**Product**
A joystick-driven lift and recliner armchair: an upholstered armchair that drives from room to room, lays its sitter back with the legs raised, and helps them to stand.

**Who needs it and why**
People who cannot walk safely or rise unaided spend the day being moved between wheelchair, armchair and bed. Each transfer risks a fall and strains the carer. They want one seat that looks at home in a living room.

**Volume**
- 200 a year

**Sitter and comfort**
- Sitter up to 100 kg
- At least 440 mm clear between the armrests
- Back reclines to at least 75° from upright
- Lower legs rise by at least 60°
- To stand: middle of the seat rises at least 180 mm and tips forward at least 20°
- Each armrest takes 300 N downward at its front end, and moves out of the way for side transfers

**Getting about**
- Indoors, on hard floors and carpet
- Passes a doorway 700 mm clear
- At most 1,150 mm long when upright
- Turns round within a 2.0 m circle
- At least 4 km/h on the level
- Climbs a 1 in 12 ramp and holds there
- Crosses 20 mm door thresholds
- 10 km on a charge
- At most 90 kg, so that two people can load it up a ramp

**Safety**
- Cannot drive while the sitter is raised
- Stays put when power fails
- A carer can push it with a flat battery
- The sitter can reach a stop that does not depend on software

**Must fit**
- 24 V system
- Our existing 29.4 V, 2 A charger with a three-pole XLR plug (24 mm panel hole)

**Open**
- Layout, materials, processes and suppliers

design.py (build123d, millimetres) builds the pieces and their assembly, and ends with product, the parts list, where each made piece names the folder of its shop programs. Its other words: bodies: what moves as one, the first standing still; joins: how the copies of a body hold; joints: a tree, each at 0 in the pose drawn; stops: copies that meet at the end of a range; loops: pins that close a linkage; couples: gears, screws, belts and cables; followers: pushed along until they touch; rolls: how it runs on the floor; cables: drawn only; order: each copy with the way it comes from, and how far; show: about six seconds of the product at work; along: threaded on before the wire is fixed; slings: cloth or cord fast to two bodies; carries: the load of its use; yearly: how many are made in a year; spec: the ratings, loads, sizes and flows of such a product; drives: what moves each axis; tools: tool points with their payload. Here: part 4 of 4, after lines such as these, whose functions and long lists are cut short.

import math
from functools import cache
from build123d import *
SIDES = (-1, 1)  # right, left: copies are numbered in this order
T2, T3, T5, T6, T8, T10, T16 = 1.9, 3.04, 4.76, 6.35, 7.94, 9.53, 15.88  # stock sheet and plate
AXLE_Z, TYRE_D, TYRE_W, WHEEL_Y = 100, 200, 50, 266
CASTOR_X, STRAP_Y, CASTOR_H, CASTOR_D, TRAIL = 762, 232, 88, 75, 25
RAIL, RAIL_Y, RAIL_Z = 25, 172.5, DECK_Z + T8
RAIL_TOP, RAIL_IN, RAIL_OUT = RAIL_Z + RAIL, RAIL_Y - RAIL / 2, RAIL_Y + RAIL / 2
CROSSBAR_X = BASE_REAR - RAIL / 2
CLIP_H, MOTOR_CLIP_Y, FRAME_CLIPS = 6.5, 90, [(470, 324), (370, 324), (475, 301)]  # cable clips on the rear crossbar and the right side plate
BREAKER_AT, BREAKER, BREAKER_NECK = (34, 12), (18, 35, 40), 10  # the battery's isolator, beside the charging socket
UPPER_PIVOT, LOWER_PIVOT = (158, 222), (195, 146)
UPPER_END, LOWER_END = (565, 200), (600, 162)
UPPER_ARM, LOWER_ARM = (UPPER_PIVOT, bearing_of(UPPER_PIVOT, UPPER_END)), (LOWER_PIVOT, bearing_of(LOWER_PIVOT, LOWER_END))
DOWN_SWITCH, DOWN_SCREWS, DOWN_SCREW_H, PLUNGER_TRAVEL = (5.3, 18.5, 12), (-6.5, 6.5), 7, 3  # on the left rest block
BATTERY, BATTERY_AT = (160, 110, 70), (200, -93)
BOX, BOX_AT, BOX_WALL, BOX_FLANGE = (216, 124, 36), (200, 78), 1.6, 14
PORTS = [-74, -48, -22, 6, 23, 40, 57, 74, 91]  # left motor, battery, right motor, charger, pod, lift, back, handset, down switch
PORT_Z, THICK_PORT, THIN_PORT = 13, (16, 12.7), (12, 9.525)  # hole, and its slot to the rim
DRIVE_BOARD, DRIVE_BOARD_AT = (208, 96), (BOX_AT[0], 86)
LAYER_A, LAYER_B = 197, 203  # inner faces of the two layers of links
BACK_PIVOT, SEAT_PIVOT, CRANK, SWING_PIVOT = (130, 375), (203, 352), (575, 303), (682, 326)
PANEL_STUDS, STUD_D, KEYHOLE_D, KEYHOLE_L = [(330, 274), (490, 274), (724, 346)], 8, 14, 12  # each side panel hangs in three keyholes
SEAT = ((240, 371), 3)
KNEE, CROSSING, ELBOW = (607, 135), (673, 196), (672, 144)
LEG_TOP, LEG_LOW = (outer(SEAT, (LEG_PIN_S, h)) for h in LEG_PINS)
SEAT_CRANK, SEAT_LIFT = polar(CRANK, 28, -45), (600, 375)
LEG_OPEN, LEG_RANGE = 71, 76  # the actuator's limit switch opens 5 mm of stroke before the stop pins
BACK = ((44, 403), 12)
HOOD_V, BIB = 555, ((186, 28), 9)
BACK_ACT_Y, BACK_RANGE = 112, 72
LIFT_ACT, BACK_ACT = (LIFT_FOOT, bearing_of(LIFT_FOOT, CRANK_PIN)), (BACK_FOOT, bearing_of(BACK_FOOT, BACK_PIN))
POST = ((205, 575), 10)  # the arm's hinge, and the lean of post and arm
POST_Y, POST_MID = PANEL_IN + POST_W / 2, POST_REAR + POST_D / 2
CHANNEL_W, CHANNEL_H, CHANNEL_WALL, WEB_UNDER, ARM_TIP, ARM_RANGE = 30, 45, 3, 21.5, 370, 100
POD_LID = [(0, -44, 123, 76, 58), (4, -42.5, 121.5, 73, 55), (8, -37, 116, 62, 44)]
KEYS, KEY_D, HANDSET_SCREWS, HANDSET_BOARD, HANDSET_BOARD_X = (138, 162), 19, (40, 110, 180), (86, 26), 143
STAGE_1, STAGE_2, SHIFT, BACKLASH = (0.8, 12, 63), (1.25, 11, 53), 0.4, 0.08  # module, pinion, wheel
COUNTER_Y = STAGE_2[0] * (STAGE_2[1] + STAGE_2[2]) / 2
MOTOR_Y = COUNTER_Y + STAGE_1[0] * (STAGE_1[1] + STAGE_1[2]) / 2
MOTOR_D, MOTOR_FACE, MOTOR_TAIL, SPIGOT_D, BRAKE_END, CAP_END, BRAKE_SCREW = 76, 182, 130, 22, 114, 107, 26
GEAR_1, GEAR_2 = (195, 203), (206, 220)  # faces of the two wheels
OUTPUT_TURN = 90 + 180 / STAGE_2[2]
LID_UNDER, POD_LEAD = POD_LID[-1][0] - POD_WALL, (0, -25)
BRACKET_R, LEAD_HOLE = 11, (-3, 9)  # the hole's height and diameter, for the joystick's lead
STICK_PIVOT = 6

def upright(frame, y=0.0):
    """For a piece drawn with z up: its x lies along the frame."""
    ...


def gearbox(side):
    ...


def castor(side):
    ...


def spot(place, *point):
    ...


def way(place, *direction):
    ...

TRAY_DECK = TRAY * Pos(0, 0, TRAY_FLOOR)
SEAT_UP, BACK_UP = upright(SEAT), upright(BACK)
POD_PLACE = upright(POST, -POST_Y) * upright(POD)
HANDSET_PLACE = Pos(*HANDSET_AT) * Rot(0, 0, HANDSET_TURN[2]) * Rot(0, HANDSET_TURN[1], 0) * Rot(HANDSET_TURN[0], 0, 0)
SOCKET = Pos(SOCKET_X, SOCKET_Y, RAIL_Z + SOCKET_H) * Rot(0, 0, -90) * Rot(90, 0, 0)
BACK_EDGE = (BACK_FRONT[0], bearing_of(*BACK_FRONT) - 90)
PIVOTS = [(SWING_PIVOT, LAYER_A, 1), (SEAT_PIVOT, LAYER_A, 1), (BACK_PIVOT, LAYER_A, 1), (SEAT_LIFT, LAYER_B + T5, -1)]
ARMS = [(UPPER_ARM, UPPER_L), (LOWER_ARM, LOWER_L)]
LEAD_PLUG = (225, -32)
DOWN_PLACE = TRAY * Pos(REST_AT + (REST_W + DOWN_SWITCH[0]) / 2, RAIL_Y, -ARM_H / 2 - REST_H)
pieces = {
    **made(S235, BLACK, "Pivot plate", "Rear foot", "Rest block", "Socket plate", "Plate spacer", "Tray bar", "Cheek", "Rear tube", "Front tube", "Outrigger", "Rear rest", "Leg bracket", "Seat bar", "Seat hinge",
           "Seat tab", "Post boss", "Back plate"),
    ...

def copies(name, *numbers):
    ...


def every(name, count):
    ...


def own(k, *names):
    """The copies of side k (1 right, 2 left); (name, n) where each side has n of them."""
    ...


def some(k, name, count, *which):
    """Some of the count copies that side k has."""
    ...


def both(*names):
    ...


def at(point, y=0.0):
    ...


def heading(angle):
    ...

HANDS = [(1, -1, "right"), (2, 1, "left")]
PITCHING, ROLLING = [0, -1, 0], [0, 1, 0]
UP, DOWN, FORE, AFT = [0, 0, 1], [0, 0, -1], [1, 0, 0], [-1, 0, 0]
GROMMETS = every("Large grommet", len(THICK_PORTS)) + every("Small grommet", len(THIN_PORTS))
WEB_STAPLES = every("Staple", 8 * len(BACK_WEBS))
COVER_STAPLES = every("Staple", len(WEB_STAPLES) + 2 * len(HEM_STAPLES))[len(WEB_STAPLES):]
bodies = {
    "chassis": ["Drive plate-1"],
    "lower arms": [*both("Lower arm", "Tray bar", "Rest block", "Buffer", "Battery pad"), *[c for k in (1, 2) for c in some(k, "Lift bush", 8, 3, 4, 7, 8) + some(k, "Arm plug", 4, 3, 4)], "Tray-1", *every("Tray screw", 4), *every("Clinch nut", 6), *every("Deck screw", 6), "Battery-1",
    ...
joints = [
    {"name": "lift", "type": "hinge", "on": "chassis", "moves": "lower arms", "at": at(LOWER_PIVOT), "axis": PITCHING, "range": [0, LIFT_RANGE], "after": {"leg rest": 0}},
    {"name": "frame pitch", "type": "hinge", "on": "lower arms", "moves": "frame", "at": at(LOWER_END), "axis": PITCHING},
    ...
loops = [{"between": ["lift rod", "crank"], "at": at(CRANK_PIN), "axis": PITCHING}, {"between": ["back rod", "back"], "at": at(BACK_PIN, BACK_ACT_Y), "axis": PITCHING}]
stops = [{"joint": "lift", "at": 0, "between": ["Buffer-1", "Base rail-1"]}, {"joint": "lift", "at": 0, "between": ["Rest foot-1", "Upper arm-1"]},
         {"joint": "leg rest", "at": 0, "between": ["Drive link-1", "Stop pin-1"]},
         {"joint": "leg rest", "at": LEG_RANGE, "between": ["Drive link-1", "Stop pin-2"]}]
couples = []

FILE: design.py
# Each actuator's thrust times its shortest lever: 6000 N on 136 mm at the top of the lift, 3000 N on 102 mm with the back flat.
# The lift actuator pushes on the crank: drawn in, it opens the leg rest; run out, it shuts the leg rest against its stop pins
# and then raises the chair. Neither actuator has a brake: its worm and screw lock themselves
drives = [
    {"joint": "lift", "by": ["Lift actuator-1", "Lift rod-1"], "rated": 815, "peak": 975, "speed": 1.5, "brake": True},
    {"joint": "recline", "by": ["Back actuator-1", "Back rod-1"], "rated": 305, "peak": 365, "speed": 4.5, "brake": True},
]

for k, s, hand in HANDS:
    link_y, arm = s * (LAYER_A + T5), f"{hand} arm"
    bodies |= {
        f"{hand} wheel": own(k, "Output shaft", "Output gear", "Gear key", "Wheel key", "Tail bearing inner", "Wheel bearing inner", "Seal sleeve", "Wheel hub", "Tyre", "Wheel washer", "Wheel nut", "Hub cap"),
        f"{hand} countershaft": own(k, "Countershaft", "First gear", "Small key", ("Counter bearing inner", 2)),
        f"{hand} rotor": own(k, "Motor rotor", "Brake hub", "Brake disc"),
        f"{hand} release lever": own(k, "Release lever"),
        f"{hand} castor": own(k, "Castor body"),
        f"{hand} castor wheel": own(k, "Castor wheel", ("Castor tread", 2)),
        f"{hand} upper arm": own(k, "Upper arm") + some(k, "Lift bush", 8, 1, 2, 5, 6) + some(k, "Arm plug", 4, 1, 2),
        f"{hand} swing link": own(k, "Swing link") + some(k, "Rivet", 6, 2, 3),
        f"{hand} upper scissor": own(k, "Upper scissor") + some(k, "Rivet bush", 6, 1, 2, 4),
        f"{hand} lower scissor": own(k, "Lower scissor") + some(k, "Rivet bush", 6, 3, 5),
        f"{hand} seat link": own(k, "Seat link") + some(k, "Rivet bush", 6, 6),
        arm: own(k, "Arm channel", "Hinge sleeve", ("Friction washer", 2), ("Hinge screw", 2), "Pad strip", "Arm pad"),
    }
    joints += [
        {"name": f"{hand} wheel", "type": "hinge", "on": "chassis", "moves": f"{hand} wheel", "at": [0, s * WHEEL_Y, AXLE_Z], "axis": ROLLING},
        {"name": f"{hand} countershaft", "type": "hinge", "on": "chassis", "moves": f"{hand} countershaft", "at": [0, s * GEAR_1[1], AXLE_Z + COUNTER_Y], "axis": ROLLING},
        {"name": f"{hand} rotor", "type": "hinge", "on": "chassis", "moves": f"{hand} rotor", "at": [0, s * MOTOR_FACE, AXLE_Z + MOTOR_Y], "axis": ROLLING},
        {"name": f"{hand} release", "type": "hinge", "on": "chassis", "moves": f"{hand} release lever", "at": [0, s * BRAKE_END, AXLE_Z + MOTOR_Y], "axis": ROLLING, "range": [-20, 20],
         "holds_by": own(k, "Brake", "Release lever")},  # turned either way, it frees the brake and stays in its detent
        {"name": f"{hand} castor", "type": "hinge", "on": "chassis", "moves": f"{hand} castor", "at": [CASTOR_X, s * STRAP_Y, CASTOR_H], "axis": UP},
        {"name": f"{hand} castor wheel", "type": "hinge", "on": f"{hand} castor", "moves": f"{hand} castor wheel", "at": spot(castor(s), -TRAIL, 0, CASTOR_D / 2), "axis": way(castor(s), 0, 1, 0)},
        {"name": f"{hand} upper arm", "type": "hinge", "on": "chassis", "moves": f"{hand} upper arm", "at": at(UPPER_PIVOT, s * RAIL_Y), "axis": PITCHING},
        {"name": f"{hand} swing", "type": "hinge", "on": "frame", "moves": f"{hand} swing link", "at": at(SWING_PIVOT, link_y), "axis": PITCHING},
        {"name": f"{hand} knee", "type": "hinge", "on": "crank", "moves": f"{hand} upper scissor", "at": at(KNEE, link_y), "axis": PITCHING},
        {"name": f"{hand} elbow", "type": "hinge", "on": f"{hand} swing link", "moves": f"{hand} lower scissor", "at": at(ELBOW, link_y), "axis": PITCHING},
        {"name": f"{hand} seat link", "type": "hinge", "on": "crank", "moves": f"{hand} seat link", "at": at(SEAT_CRANK, link_y), "axis": PITCHING},
        {"name": arm, "type": "hinge", "on": "frame", "moves": arm, "at": at(POST[0], s * POST_Y), "axis": PITCHING, "range": [0, ARM_RANGE], "holds_by": [f"Friction washer-{2 * k}", f"Post head-{k}"]},
    ]
    loops += [{"between": pair, "at": at(point, y), "axis": PITCHING} for pair, point, y in (
        ([f"{hand} upper arm", "frame"], UPPER_END, s * RAIL_Y), ([f"{hand} swing link", f"{hand} upper scissor"], CROSSING, link_y), ([f"{hand} lower scissor", "leg rest"], LEG_LOW, link_y),
        ([f"{hand} seat link", "seat"], SEAT_LIFT, link_y))]
    stops += [{"joint": arm, "at": 0, "between": own(k, "Arm channel", "Post head")}, {"joint": arm, "at": ARM_RANGE, "between": own(k, "Arm channel", "Arm post")}]
    couples += [{"follows": f"{hand} countershaft", "drive": f"{hand} wheel", "ratio": -STAGE_2[2] / STAGE_2[1], "between": own(k, "Countershaft", "Output gear")},
                {"follows": f"{hand} rotor", "drive": f"{hand} countershaft", "ratio": -STAGE_1[2] / STAGE_1[1], "between": own(k, "Motor rotor", "First gear")}]
    drives += [{"joint": f"{hand} wheel", "by": own(k, "Drive motor", "Motor rotor"), "rated": 13, "peak": 38, "speed": 750, "brake": True}]
bodies["right arm"] += ["Pad screw-1", "Pod bracket-1", "Lead grommet-1", "Lead plug-1", *both("Bracket screw", "Pod bolt"), *every("Insert", 2), "Pod base-1", "Pod lid-1", *every("Pod screw", 7), "Keypad-1", "Joystick-1", "Gaiter-1", "Pod board-1",
                        *every("Pod board screw", 2)]
bodies["left arm"] += copies("Pad screw", 2, 3, 4)
joints += [
    {"name": "leg board", "type": "hinge", "on": "right upper scissor", "moves": "leg rest", "at": at(LEG_TOP, -LAYER_A - T5), "axis": PITCHING},
    {"name": "stick", "type": "ball", "on": "right arm", "moves": "stick", "at": spot(POD_PLACE, 0, 0, STICK_PIVOT), "axis": way(POD_PLACE, 0, 0, 1), "range": [-15, 15],
     "holds_by": ["Joystick-1", "Stick-1"]},
]
loops += [{"between": ["left upper scissor", "leg rest"], "at": at(LEG_TOP, LAYER_A + T5), "axis": PITCHING}]


def joined(how, first, *others):
    return [[first, other, how] for other in others]


joins = [
    *joined("weld", "Rear crossbar-1", "Drive plate-1", *both("Base rail", "Rear foot", "Motor plate"), *copies("Clevis lug", 1, 2)),
    *joined("weld", "Drive plate-1", *both("Strap", "Motor plate", "Base rail"), "Socket plate-1"),
    *joined("weld", "Motor tube-1", *both("Motor plate"), "Drive plate-1"),
    *joined("weld", "Front crossbar-1", *both("Base rail", "Front foot")),
    *joined("weld", "Rear tube-1", *both("Side plate", "Post plate", "Rear rest")),
    *joined("weld", "Front tube-1", *both("Side plate", "Cheek"), *copies("Clevis lug", 3, 4)),
    *joined("weld", "Crank tube-1", *both("Crank lever")),
    *joined("weld", "Back tube-1", *both("Back plate", "Back bracket", "Back lever")),
    *joined("glue", "Rear crossbar-1", *both("Cable clip")),
    *joined("glue", "Side plate-1", *copies("Cable clip", 3, 4, 5)),
    *joined("glue", "Battery strap-1", *both("Battery pad")),
    *joined("glue", "Tray-1", *both("Heat pad")),
    *joined("press", "Tray-1", *every("Clinch nut", 6), *every("Standoff", 6)),
    *joined("press", "Pod base-1", *every("Insert", 2)),  # knurled, and melted in with a hot tip
    *joined("press", "Leg board-1", *every("Tee nut", 4)),
    *joined("glue", "Leg board-1", "Leg foam-1"),
    *joined("sew", "Leg cover-1", "Leg lining-1"),
    *joined("glue", "Quilt foam-1", "Leg cover-1", "Quilt cover-1"),
    *joined("sew", "Quilt cover-1", "Quilt piping-1"),
    *joined("glue", "Seat foam-1", "Seat board-1"),
    *[[tube_copy, tape, "glue"] for tube_copy, tape in zip(both("Seat rail") + both("Seat bar"), every("Seat tape", 4))],
    *joined("sew", "Seat hem-1", "Seat cover-1", *every("Seat tape", 4)),
    *joined("sew", "Seat cover-1", "Seat overcover-1", *both("Seat piping")),  # the overcover along its rear edge
    *joined("sew", "Seat overcover-1", "Apron-1", *both("Side flap")),
    *joined("sew", "Apron-1", "Quilt cover-1"),
    *joined("glue", "Back foam-1", *both("Back side"), "Tail foam-1"),
    *joined("glue", "Tail foam-1", "Tail cover-1"),
    *joined("sew", "Back cover-1", *both("Back hem"), "Rear flap-1", "Hood-1"),  # flap and hood are blind-stitched on once the hems are stapled
    *joined("sew", "Skirt-1", "Rear flap-1", *both("Skirt tape")),  # its tapes open the way to the back actuator
    *joined("sew", "Hood-1", "Back overcover-1"),
    *joined("glue", "Pod lid-1", "Keypad-1"),
    *joined("rests", "Handset base-1", "Seat overcover-1"),
]
for k, s, hand in HANDS:
    foam, cover = (f"{hand.title()} panel {layer}-1" for layer in ("foam", "cover"))
    joins += [
        *joined("weld", f"Base rail-{k}", *own(k, ("Pivot plate", 2), "Front foot")),
        *joined("press", "Rear crossbar-1", f"Crossbar plug-{k}"),
        *joined("glue", f"Rest block-{k}", f"Buffer-{k}"),
        *joined("press", f"Gear case-{k}", *own(k, ("Dowel", 2))),
        *joined("press", f"Gear cover-{k}", f"Shaft seal-{k}"),
        *joined("press", f"Output shaft-{k}", *own(k, "Output gear", "Tail bearing inner", "Wheel bearing inner")),
        *joined("press", f"Countershaft-{k}", *own(k, "First gear", ("Counter bearing inner", 2))),
        *joined("press", f"Wheel hub-{k}", f"Hub cap-{k}"),
        *joined("weld", f"Lower arm-{k}", *both("Tray bar"), f"Rest block-{k}"),
        *joined("press", f"Lower arm-{k}", *some(k, "Lift bush", 8, 3, 4, 7, 8), *some(k, "Arm plug", 4, 3, 4)),
        *joined("press", f"Upper arm-{k}", *some(k, "Lift bush", 8, 1, 2, 5, 6), *some(k, "Arm plug", 4, 1, 2)),
        *joined("weld", f"Side plate-{k}", *own(k, "Outrigger", ("Stop pin", 2), ("Weld nut", 2))),
        *joined("weld", f"Panel plate-{k}", *own(k, "Outrigger", "Post plate")),
        *joined("press", f"Side plate-{k}", f"Crank bush-{k}"),
        *joined("weld", f"Drive link-{k}", f"Stub axle-{k}"),
        *[j for name, which in (("Drive link", (1, 6)), ("Swing link", (2, 3)), ("Leg bracket", (4, 5))) for j in joined("stake", f"{name}-{k}", *some(k, "Rivet", 6, *which))],
        *[j for name, which in (("Upper scissor", (1, 2, 4)), ("Lower scissor", (3, 5)), ("Seat link", (6,))) for j in joined("press", f"{name}-{k}", *some(k, "Rivet bush", 6, *which))],
        *joined("weld", f"Seat rail-{k}", *both("Seat bar"), f"Seat tab-{k}"),
        *joined("weld", "Seat bar-1", f"Seat hinge-{k}"),
        *joined("glue", f"Back side-{k}", *both("Back rail")),
        *joined("press", f"Back side-{k}", *copies("Tee nut", 3 + 2 * k, 4 + 2 * k)),
        *joined("press", f"Panel board-{k}", *copies("Tee nut", 6 + 3 * k, 7 + 3 * k, 8 + 3 * k)),
        *joined("glue", f"Panel board-{k}", foam),
        *joined("sew", f"Panel boxing-{k}", cover, f"Panel lining-{k}"),
        *joined("sew", f"Panel lining-{k}", f"Skirt tape-{k}"),
        *joined("weld", f"Arm post-{k}", *own(k, "Post head", ("Post boss", 2))),
        *joined("glue", f"Arm pad-{k}", f"Pad strip-{k}"),
    ]


def put(what, way=None, travel=None):
    return {"put": [what] if isinstance(what, str) else what, **({"from": way, "travel": travel} if way else {})}


def threaded_in(what, *moves):
    """moves: (way, travel), from its place outward."""
    return {"put": what, "path": [[round(travel * v, 3) for v in way] for way, travel in moves]}


def singly(names, way, travel):
    return [put(name, way, travel) for name in names]


def group(name, steps, way, travel):
    return [{"group": name, "steps": steps}, put("@" + name, way, travel)]


def sideways(s):
    return [0, s, 0]


def each_side(steps):
    return [step for k, s, hand in HANDS for step in steps(k, sideways(s), sideways(-s), hand)]


def drive_steps(k, out, inward, hand):
    bearing = lambda name, n: [f"{name} bearing inner-{n}", f"{name} bearing outer-{n}"]
    key_way = way(gearbox(out[1]) * Rot(0, 0, OUTPUT_TURN), 1, 0, 0)
    return group(f"{hand} drive", [
        put(f"Gear case-{k}"), put(own(k, ("Dowel", 2)), out, 20), put(own(k, "Drive motor", "Motor rotor"), inward, 60), put(own(k, ("Motor screw", 2)), out, 60),
        *group(f"{hand} gear train", [  # the bearings are pressed on by their inner rings, and both shafts slide into the case in mesh
            put(f"Output shaft-{k}"), put(f"Gear key-{k}", key_way, 10), put(f"Output gear-{k}", out, 90), put(bearing("Wheel", k), out, 75), put(bearing("Tail", k), inward, 15),
            *group(f"{hand} countershaft", [put(f"Countershaft-{k}"), put(f"Small key-{k}", DOWN, 10), put(f"First gear-{k}", inward, 25),
                                            put(bearing("Counter", 2 * k - 1), inward, 12), put(bearing("Counter", 2 * k), out, 12)], UP, 40)], out, 45),
        *group(f"{hand} gear cover", [put(f"Gear cover-{k}"), put(f"Shaft seal-{k}", out, 10)], out, 75),
        # the case is packed with grease and closed on flange sealant, which is no piece
        put(own(k, ("Case screw", 6)), out, 35), put(f"Seal sleeve-{k}", out, 60), put(own(k, "Brake", "Brake hub", "Brake disc", "Release lever"), inward, 25), put(f"Brake cap-{k}", inward, 30),
        put(own(k, ("Brake spacer", 2)), inward, 10), put(own(k, ("Brake screw", 2)), inward, 35)], out, 80) + [
        put(own(k, ("Mount screw", 4)), inward, 25), put(f"Wheel key-{k}", key_way, 10), put(own(k, "Wheel hub", "Tyre"), out, 60),
        put(f"Wheel washer-{k}", out, 25), put(f"Wheel nut-{k}", out, 25), put(f"Hub cap-{k}", out, 15),
        put(own(k, "Castor stem", "Castor body", "Castor wheel", ("Castor tread", 2)), DOWN, 25), put(f"Castor nut-{k}", UP, 20)]


def lift_bushes(k, out, inward, first):
    """Bushes, sleeves and end plugs of the upper (first = 1) or lower (3) arm."""
    slope = ARMS[first // 2][0][1]
    return [put(some(k, "Lift bush", 8, first, first + 4), inward, 12), put(some(k, "Lift bush", 8, first + 1, first + 5), out, 12), put(some(k, "Lift sleeve", 4, first // 2 + 1, first // 2 + 3), out, 28),
            put(some(k, "Arm plug", 4, first), heading(slope + 180), 10), put(some(k, "Arm plug", 4, first + 1), heading(slope), 10)]


def lift_bolts(*which):
    return each_side(lambda k, out, inward, hand: [put(some(k, "Lift bolt", 4, *which), out, 50), put(some(k, "Lift nut", 4, *which), inward, 20)])


def pinned(n):
    return [put(f"Clevis pin-{n}", sideways(-1), 40), put(f"Pin clip-{n}", AFT, 15)]


def pivot(n):
    """Washer, bolt and nut of the n-th of PIVOTS, on both sides; seat and back have weld nuts."""
    def steps(k, out, inward, hand):
        head, tail = (out, inward) if PIVOTS[n - 1][2] > 0 else (inward, out)
        nut = [put(some(k, "Pivot nut", 2, min(n, 2)), tail, 14)] if n in (1, 4) else []
        return [put(some(k, "Pivot washer", 4, n), head, 5), put(some(k, "Pivot bolt", 4, n), head, 32), *nut]
    return each_side(steps)


def scissor_steps(k, out, inward, hand):
    bushed = lambda name, *which: group(f"{hand} {name.lower()}", [put(f"{name}-{k}"), put(some(k, "Rivet bush", 6, *which), inward, 8)], out, 10)
    steps = [put(f"Drive link-{k}"), put(f"Stub axle-{k}", inward, 10), *bushed("Seat link", 6), put(some(k, "Rivet", 6, 6), out, 20), put(some(k, "Pivot bush", 4, 4), out, 10),
             *bushed("Upper scissor", 1, 2, 4), put(some(k, "Rivet", 6, 1), out, 20), put(f"Swing link-{k}", inward, 10), put(some(k, "Rivet", 6, 2), out, 20),
             put(some(k, "Pivot bush", 4, 1), inward, 10), *bushed("Lower scissor", 3, 5), put(some(k, "Rivet", 6, 3), out, 20), put(f"Leg bracket-{k}", inward, 10), put(some(k, "Rivet", 6, 4, 5), out, 20)]
    return [{"group": f"{hand} scissors", "steps": steps}, {"put": [f"@{hand} scissors"], "path": [[0, 41 * out[1], 0], [260, 0, 0]]}, put(f"Cross bolt-{k}", FORE, 45), put(f"Cross nut-{k}", AFT, 15)]


def panel_steps(k, out, inward, hand):
    foam, cover = (f"{hand.title()} panel {layer}-1" for layer in ("foam", "cover"))
    post = [put(f"Arm post-{k}"), put(f"Post head-{k}", ARM_UP, 35), put(own(k, ("Post boss", 2)), out, 25)]
    padded = [put(f"Panel board-{k}"), put(copies("Tee nut", 6 + 3 * k, 7 + 3 * k, 8 + 3 * k), out, 12), put(foam, out, 30), put(cover, out, 30), put(f"Panel boxing-{k}", inward, 30),
              put(f"Panel lining-{k}", inward, 10), put(own(k, "Skirt tape", ("Panel screw", 3)), inward, 20)]
    return [*group(f"{hand} post", post, out, 30), put(own(k, ("Post bolt", 2)), out, 40),
            {"group": f"{hand} panel", "steps": padded}, threaded_in([f"@{hand} panel"], (ARM_UP, KEYHOLE_L), (out, 45)), put(f"Panel stop screw-{k}", heading(POST[1] + 180), 20)]


ARM_UP, POD_UP, TRAY_UP, SEAT_NORMAL = heading(POST[1] + 90), way(POD_PLACE, 0, 0, 1), heading(LOWER_ARM[1] + 90), heading(SEAT[1] + 90)
ARM_DOWN, POD_DOWN, TRAY_DOWN = heading(POST[1] - 90), way(POD_PLACE, 0, 0, -1), heading(LOWER_ARM[1] - 90)
LEG_FRONT, LEG_REAR, BACK_FORE, BACK_AFT, BACK_TOPWARD = heading(SEAT[1]), heading(SEAT[1] + 180), heading(BACK[1]), heading(BACK[1] + 180), heading(BACK[1] + 90)
WEB_NORMAL, HANDSET_UP = heading(BACK[1] + BACK_EDGE[1]), way(HANDSET_PLACE, 0, 0, 1)


POD_STEPS = [
    *group("pod", [put("Pod base-1"), put(every("Insert", 2), ARM_DOWN, 12),
                   *group("pod lid", [put("Pod lid-1"), put("Keypad-1", POD_UP, 10), put(["Joystick-1", "Gaiter-1", "Stick-1"], POD_DOWN, 75), put(copies("Pod screw", 6, 7), POD_DOWN, 40),
                                      put("Pod board-1", POD_DOWN, 10), put(every("Pod board screw", 2), POD_DOWN, 10)], POD_UP, 40),
                   put(every("Pod screw", 5), POD_DOWN, 60), *group("pod bracket", [put("Pod bracket-1"), put("Lead grommet-1", heading(POST[1]), 10)], ARM_DOWN, 80), put(both("Pod bolt"), ARM_DOWN, 15)], ARM_DOWN, 45),
    put(both("Bracket screw"), ARM_DOWN, 60), put("Lead plug-1", ARM_DOWN, 20),
]


def arm_steps(k, out, inward, hand):
    washers, screws = own(k, ("Friction washer", 2)), own(k, ("Hinge screw", 2))
    pad = group(f"{hand} pad", [put(f"Arm pad-{k}"), put(f"Pad strip-{k}", ARM_DOWN, 10)], ARM_UP, 45)
    fittings = [put("Pad screw-1", ARM_DOWN, 50), *POD_STEPS] if hand == "right" else [put(copies("Pad screw", 2, 3, 4), ARM_DOWN, 50)]
    return [put(washers[0], sideways(-1), 10), put(washers[1], sideways(1), 10), *group(f"{hand} arm", [put(f"Arm channel-{k}"), *pad, *fittings], ARM_UP, 50),
            put(f"Hinge sleeve-{k}", out, 35), put(screws[0], sideways(-1), 14), put(screws[1], sideways(1), 14)]


order = [
    put("Drive plate-1"), put("Rear crossbar-1", UP, 30), put(both("Base rail"), UP, 30), put("Front crossbar-1", FORE, 30), put(every("Pivot plate", 4), UP, 30), put(both("Front foot"), DOWN, 20),
    put(both("Strap"), DOWN, 20), put(both("Rear foot"), UP, 20), put(both("Motor plate"), AFT, 90), put("Motor tube-1", DOWN, 35), put([*copies("Clevis lug", 1, 2), "Socket plate-1"], UP, 20),
    put(copies("Foot bolt", 1, 3), DOWN, 30), put(copies("Foot nut", 1, 3), UP, 15), put(copies("Foot bolt", 2, 4), UP, 30), put(copies("Foot nut", 2, 4), DOWN, 15),
    put(both("Cable clip"), UP, 10), put("Charging socket-1", AFT, 30), put(both("Socket screw"), AFT, 10), threaded_in(["Breaker-1"], (FORE, 22), (UP, 40)), put("Breaker nut-1", AFT, 20),
    put(both("Plate spacer"), AFT, 30),
    *each_side(lambda k, out, inward, hand: [put(f"Crossbar plug-{k}", out, 7), put(f"Spacer screw-{k}", out, 45), put(f"Spacer nut-{k}", inward, 15)]),
    *each_side(drive_steps),
    *group("lower arms", [put("Lower arm-1"), put(both("Tray bar"), sideways(1), 20), put("Lower arm-2", sideways(1), 20), put(both("Rest block"), TRAY_DOWN, 10), put(both("Buffer"), TRAY_DOWN, 10),
                          put(["Down switch-1", "Down plunger-1"], TRAY_DOWN, 15), put(both("Switch screw"), heading(LOWER_ARM[1]), 12),
                          *each_side(lambda k, out, inward, hand: lift_bushes(k, out, inward, 3))], UP, 120),
    *each_side(lambda k, out, inward, hand: group(f"{hand} upper arm", [put(f"Upper arm-{k}"), *lift_bushes(k, out, inward, 1)], UP, 40)),
    *lift_bolts(1, 2),
    *group("tray", [put("Tray-1"), put(every("Clinch nut", 6) + every("Standoff", 6), TRAY_DOWN, 12), put(both("Heat pad"), TRAY_UP, 50), put("Drive board-1", TRAY_UP, 50), put(every("Board screw", 6), TRAY_UP, 50),
                    *group("controller cover", [put("Controller cover-1"), put(GROMMETS, sideways(-1), 10)], TRAY_UP, 50), put("Battery-1", TRAY_UP, 50),
                    *group("battery strap", [put("Battery strap-1"), put(both("Battery pad"), TRAY_DOWN, 75)], TRAY_UP, 80), put(every("Deck screw", 6), TRAY_UP, 80)], TRAY_DOWN, 110),
    put(every("Tray screw", 4), TRAY_DOWN, 20), put(["Lift actuator-1", "Lift rod-1"], UP, 60), *pinned(1),
    *group("frame", [put("Front tube-1"), put(copies("Clevis lug", 3, 4), AFT, 10), *each_side(lambda k, out, inward, hand: [put(f"Cheek-{k}", out, 35), put(f"Side plate-{k}", out, 20), put(own(k, ("Weld nut", 2)), inward, 10)]),
                     put("Rear tube-1", sideways(1), 460),
                     *each_side(lambda k, out, inward, hand: [put(own(k, "Outrigger", "Post plate", ("Stop pin", 2)), out, 20), put(f"Panel plate-{k}", out, 20), put(f"Crank bush-{k}", out, 90),
                                                              put(f"Rear rest-{k}", DOWN, 10), *group(f"{hand} rest foot", [put(f"Rest foot-{k}"), put(f"Rest nut-{k}", heading(UPPER_ARM[1] + 90), 30)], heading(UPPER_ARM[1] - 90), 25)]),
                     put(copies("Cable clip", 3, 4, 5), sideways(1), 15), put(["Back actuator-1", "Back rod-1"], DOWN, 60), *pinned(3)], UP, 280),
    *lift_bolts(3, 4),  # with the buffers on the rails, both rest feet are run down onto the upper arms and locked
    *group("crank", [put("Crank tube-1"), put("Crank lever-1", sideways(-1), 190), put("Crank lever-2", sideways(1), 190)], FORE, 200),
    *each_side(scissor_steps), *pivot(1), *pinned(2),
    *group("seat", [put("Seat rail-1"), put(both("Seat bar"), sideways(1), 20), put("Seat rail-2", sideways(1), 20), put(both("Seat hinge", "Seat tab"), heading(SEAT[1] - 90), 30),
                    put("Seat board-1", SEAT_NORMAL, 10), put(every("Seat screw", 6), SEAT_NORMAL, 25), put("Seat foam-1", SEAT_NORMAL, 45), put("Seat cover-1", SEAT_NORMAL, 140),
                    put(every("Seat tape", 4), heading(SEAT[1] - 90), 10), threaded_in(["Seat hem-1"], (heading(SEAT[1] - 90), 0.5), (LEG_REAR, 75), (heading(SEAT[1] - 90), 40)),
                    *each_side(lambda k, out, inward, hand: [put(f"Seat piping-{k}", out, 10), put(some(k, "Pivot bush", 4, 2), inward, 10)])], UP, 120),
    *pivot(2), *pivot(4),
    *group("back", [put("Back rail-1"), put(both("Back side"), heading(BACK[1] - 90), 20), put("Back rail-2", BACK_AFT, 20), put(copies("Rail screw", 1, 2, 3, 4), BACK_TOPWARD, 45),
                    put(copies("Rail screw", 5, 6, 7, 8), BACK_AFT, 45), *each_side(lambda k, out, inward, hand: [put(copies("Tee nut", 3 + 2 * k, 4 + 2 * k), out, 12)]),
                    *group("back tube", [put("Back tube-1"), *singly(copies("Back lever", 1, 2) + ["Back bracket-2", "Back plate-2"], sideways(1), 130), *singly(["Back bracket-1", "Back plate-1"], sideways(-1), 30)], BACK_FORE, 150),
                    *each_side(lambda k, out, inward, hand: [put(own(k, ("Back screw", 2)), inward, 25), put(some(k, "Pivot bush", 4, 3), inward, 10)]),
                    put(every("Back web", 6), WEB_NORMAL, 10), put(WEB_STAPLES, WEB_NORMAL, 15), put("Back foam-1", BACK_FORE, 150), put("Back cover-1", BACK_FORE, 260), put(both("Back hem"), BACK_AFT, 10), put(COVER_STAPLES, BACK_AFT, 15),
                    put("Tail foam-1", heading(BACK[1] - 90), 10), put("Tail cover-1", heading(BACK[1] - 90), 130), put("Rear flap-1", BACK_AFT, 30), put("Hood-1", BACK_TOPWARD, 140), put("Back overcover-1", heading(BACK[1] + BIB[1]), 120)], heading(BACK[1] + 108), 200),
    *pivot(3), *pinned(4),
    *group("leg rest", [put("Leg board-1"), put(every("Tee nut", 4), LEG_FRONT, 12), put("Leg foam-1", LEG_FRONT, 30), put("Leg cover-1", LEG_FRONT, 40), put("Leg lining-1", LEG_REAR, 10),
                        put("Quilt foam-1", LEG_FRONT, 10), put("Quilt cover-1", LEG_FRONT, 40), put("Quilt piping-1", heading(SEAT[1] - 90), 260)], LEG_FRONT, 100),
    *each_side(lambda k, out, inward, hand: [threaded_in(own(k, ("Leg screw", 2)), (LEG_REAR, 20), (out, 100))]), *each_side(panel_steps), put("Skirt-1", BACK_AFT, 120),
    put("Seat overcover-1", heading(SEAT[1] + 45), 60), put("Apron-1", LEG_FRONT, 40), put(both("Side flap"), UP, 20), *each_side(arm_steps),
    *group("handset", [put("Handset base-1"), put(["Handset board-1", "Cord sleeve-1"], HANDSET_UP, 10), put(both("Handset key"), HANDSET_UP, 10), put("Handset top-1", HANDSET_UP, 20),
                       put(every("Handset screw", 3), way(HANDSET_PLACE, 0, 0, -1), 20)], UP, 20),
]


def run(body, place, *points):
    """Stations of a cable on one body: x, y, z in place."""
    return [(body, Vector(spot(place, *p))) for p in points]


def cable(d, *runs, finish="black rubber"):
    """A cable through its stations; at each it runs along the circle through that one and its neighbours."""
    stations = [station for part in runs for station in part]
    chords = [b[1] - a[1] for a, b in zip(stations, stations[1:])]
    ways = [chords[0], *[a / a.length ** 2 + b / b.length ** 2 for a, b in zip(chords, chords[1:])], chords[-1]]
    return {"d": d, "finish": finish, "through": [[body, [round(v, 2) for v in p], [round(v, 3) for v in w.normalized()]] for (body, p), w in zip(stations, ways)]}


def from_port(n, *points):
    """From the n-th socket of the drive board out through its grommet, and on over the tray."""
    x, wall = BOX_AT[0] + PORTS[n], BOX_AT[1] - BOX[1] / 2
    return run("lower arms", TRAY_DECK, (x, DRIVE_BOARD_AT[1] - DRIVE_BOARD[1] / 2, PORT_Z), (x, wall + 5, PORT_Z), (x, wall - 3, PORT_Z), *points)


def clipped(x, y, z):
    """Rearward through a cable clip."""
    return (x + 7, y, z), (x - 7, y, z)


def under_arm(*places):
    return [(LEAD_PLUG[0] + a, 0, LEAD_PLUG[1]) for a in places]


def coil(line, y, radius, turns):
    """Four stations to a turn, wound about a curve in x and z."""
    axis = Edge.make_spline([(x, y, z) for x, z in line])
    steps = [(n / (4 * turns), n * math.pi / 2) for n in range(4 * turns + 1)]
    return [("frame", axis @ t + Vector(0, -radius * math.cos(a), 0) + (axis % t).cross(Vector(0, 1, 0)) * radius * math.sin(a)) for t, a in steps]


# Supply: battery, 25.2 V (29.4 V full), 60 A. Its plus loops through the 50 A breaker at the rear, which is pulled to isolate it; XT90 socket J1, 10 mm leads of 2 x 6 mm2.
#   The charging socket feeds it through J4. All fuses under the cover reset themselves.
#   Standby 5 V, 40 uA: only the on/off latch. The pod's on/off key reaches it on a core of its own, through no processor: it is the stop button.
#   Switched 24 V, 0.5 A, from that latch: all relay coils, the pod, the handset, 12 V for the gate drivers and 5 V for the processor.
#   Two rails of 24 V, 35 A, each behind its main relay: one bridge and one brake each, and on the right one both actuators.
#   The key drops both relays, and so does the loss of the processor's heartbeat: all four motors are then dead, and the brakes fall in.
# Wheel motors: one H-bridge each, of four N-MOSFETs and two gate drivers, with shunt and thermistor (9 A, 26 A peak); XT60 sockets J2 and J3, 9 mm leads with 2 x 2.5 mm2.
# Brakes (0.35 A) and release switches: one low-side MOSFET and one input each, J6 and J7, in the motors' leads.
# Joystick (two outputs an axis, compared), keypad and horn: pod board, serial line on J5, 5 mm lead with a plug under the arm.
# That lead hangs in a loop behind the right panel, from which the raised arm draws
# Down switch: J11, 4 mm lead. It is closed only while the lower arms lie on the rails, and lies in the wire that enables gate drivers and brakes,
#   in series with the position switches of both actuators: the chair drives only with the back up and the legs nearly down.
# Lift and back actuators: two reversing relays and a fuse each (5 A), J8 and J9, 5 mm leads with 2 x 0.75 and 2 x 0.25 mm2; their limit and position switches are inside them.
# Handset: two rocker keys that pull those relays, J10, 4 mm part-coiled cord. It is dead while the chair drives; the charger's plug blocks it, and driving too.
WORLD, ARM_PLACE = Location(), upright(POST, -POST_Y)
MOTOR_LEADS = {s: run("chassis", WORLD, (156, s * 88, 139), *clipped(CROSSBAR_X, s * MOTOR_CLIP_Y, RAIL_TOP + CLIP_H), (96, s * 96, 140), (73, s * 111, 158), (51, s * 121, 168), (31, s * 123, AXLE_Z + MOTOR_Y)) for s in SIDES}
CLIPPED = [clipped(x, CLIP_H - RAIL_OUT, z) for x, z in FRAME_CLIPS]
cables = [
    cable(9, from_port(0, (119, -8, 19), (100, -20, 36), (74, -10, 52), (50, 22, 57)), run("chassis", WORLD, (196, 68, 155)), MOTOR_LEADS[1]),
    cable(10, from_port(1, (BOX_AT[0] + PORTS[1], BATTERY_AT[1] + BATTERY[1] / 2, PORT_Z))),
    cable(9, from_port(2, (171, -8, 19), (152, -22, 35), (120, -29, 54), (90, -48, 66), (60, -76, 66)), run("chassis", WORLD, (200, -88, 158)), MOTOR_LEADS[-1]),
    cable(10, run("lower arms", TRAY_DECK, (BATTERY_AT[0] - BATTERY[0] / 2, -68, 51), (90, -68, 51), (55, -68, 51)), run("chassis", WORLD, (190, -68, 150)),
          run("chassis", SOCKET, (*BREAKER_AT, -BREAKER[2] - 22), (*BREAKER_AT, -BREAKER[2] - T3 / 2))),
    cable(5, from_port(3, (203, -2, 18), (188, -11, 41), (152, -12, 58), (104, -20, 58), (60, -34, 52)), run("chassis", WORLD, (195, -42, 142), (150, -36, 134)), run("chassis", SOCKET, (0, 0, -45), (0, 0, -20.5))),
    cable(5, from_port(4, (228, -6, 12), (248, -24, 14), (286, -31, 32), (335, -40, 54), (385, -56, 52)),
          run("frame", WORLD, (606, -84, 196), (574, -122, 246), (530, -152, 292), (500, -173, 318), *CLIPPED[0], *CLIPPED[1], (336, -177, 312), (320, -181, 276), (304, -206, 230), (262, -224, 204), (218, -238, 236), (204, -254, 345), (212, -257.5, 410), (212, -257.5, 500), (226, -257.5, 536)),
          run("right arm", ARM_PLACE, (62, 8, -31), (125, 1, -35), *under_arm(-50, -34, -24))),
    cable(5, run("right arm", ARM_PLACE, *under_arm(24, 34, 50), (320, 0, -15), (358, 0, LEAD_HOLE[0]), (373, 0, LEAD_HOLE[0])),
          run("right arm", POD_PLACE, (-38, *POD_LEAD), (-14, 0, -33.5), (4, 0, -35.5), (20, 0, -33), (36, 0, -22), (42, 0, -9))),
    cable(5, from_port(5, (236, -5, 18), (216, -18, 44), (172, -22, 72)), run("lift barrel", upright(LIFT_ACT), (150, -22, -30), (110, -20, -17), (90, -20, -17))),
    cable(5, from_port(6, (260, -4, 18), (281, -13, 47), (335, -12, 59), (388, -16, 46)), run("frame", WORLD, (610, 10, 210)), run("back barrel", upright(BACK_ACT, BACK_ACT_Y), (18, -75, 12), (31, -75, 12))),
    cable(4, from_port(7, (278, -4, 15), (300, -20, 38), (335, -26, 55), (385, -44, 60)),
          run("frame", WORLD, (596, -76, 200), (566, -112, 240), (528, -146, 270), (502, -171, 295), *CLIPPED[2], (450, -178, 292), (436, -183, 272), (422, -205, 240), (410, -232, 200), (390, -250, 125), (368, -264, 84), (330, -292, 62), (298, -316, 64)),
          coil([(300, 88), (336, 145), (368, 214), (380, 286)], -314, 8, 24), run("frame", WORLD, (394, -316, 316), (420, -312, 375)),
          run("seat", WORLD, (444, -302, 440), (449, -276, 490)), run("seat", HANDSET_PLACE, (-28, 0, 0), (4, 0, 0), (24, 5, 0), (44, 8, 1), (80, 6, 2.5), (HANDSET_BOARD_X - HANDSET_BOARD[0] / 2 + 1, 6, 2.5))),
    cable(4, from_port(8, (295, 0, 17), (308, -3, 36), (330, 12, 50), (352, 50, 40), (356, 110, 16)), run("lower arms", DOWN_PLACE, (0, -26, 3), (0, -DOWN_SWITCH[1] / 2, 3))),
    cable(2, run("right arm", POD_PLACE, (16, 10, -14), (30, 10, -14), (42, 12, -9))),
    cable(0.3, run("right arm", POD_PLACE, (56, 0, POD_LID[-1][0] - 0.4), (56, 0, 3), (58, 0, 0.5), (62, 0, 0)), finish="#4a4d52 plastic"),
]

product = {
    "name": "Robotic lift and recliner armchair", "yearly": 200, "pieces": pieces, "bodies": bodies, "joins": joins, "joints": joints, "stops": stops, "loops": loops, "couples": couples, "drives": drives,
    "slings": [["Apron-1", "leg rest", "seat"], ["Skirt-1", "frame", "back"]],
    "followers": [{"joint": "down switch", "between": ["Down plunger-1", "Base rail-2"], "toward": 1}],
    "cables": cables,
    "rolls": {"along": FORE, "wheels": [["right wheel", "Tyre-1"], ["left wheel", "Tyre-2"], ["right castor wheel", *own(1, ("Castor tread", 2))], ["left castor wheel", *own(2, ("Castor tread", 2))]]},
    "tools": [{"on": "Seat foam-1", "at": spot(SEAT_UP, 300, 0, 120), "payload_kg": 100}],
    "carries": [{"on": ["Seat foam-1"], "newtons": 1000}],
    "order": order,
    "show": [
        {"move": {"right castor": -90, "left castor": -90, "stick.tilt": 12}, "seconds": 0.5},
        {"move": {"roll": 400}, "seconds": 1.2},
        {"move": {"stick.tilt": 0, "lift": 0, "leg rest": LEG_OPEN, "recline": 50}, "seconds": 1.5},
        {"move": {"lift": 0, "leg rest": 0, "recline": 0}, "seconds": 1.2},
        {"move": {"left arm": 95, "leg rest": 0, "lift": 30}, "seconds": 1.8},
    ],
    "spec": {"size": [950, 620, 1100], "grams": 72000, "volts": 24},
}
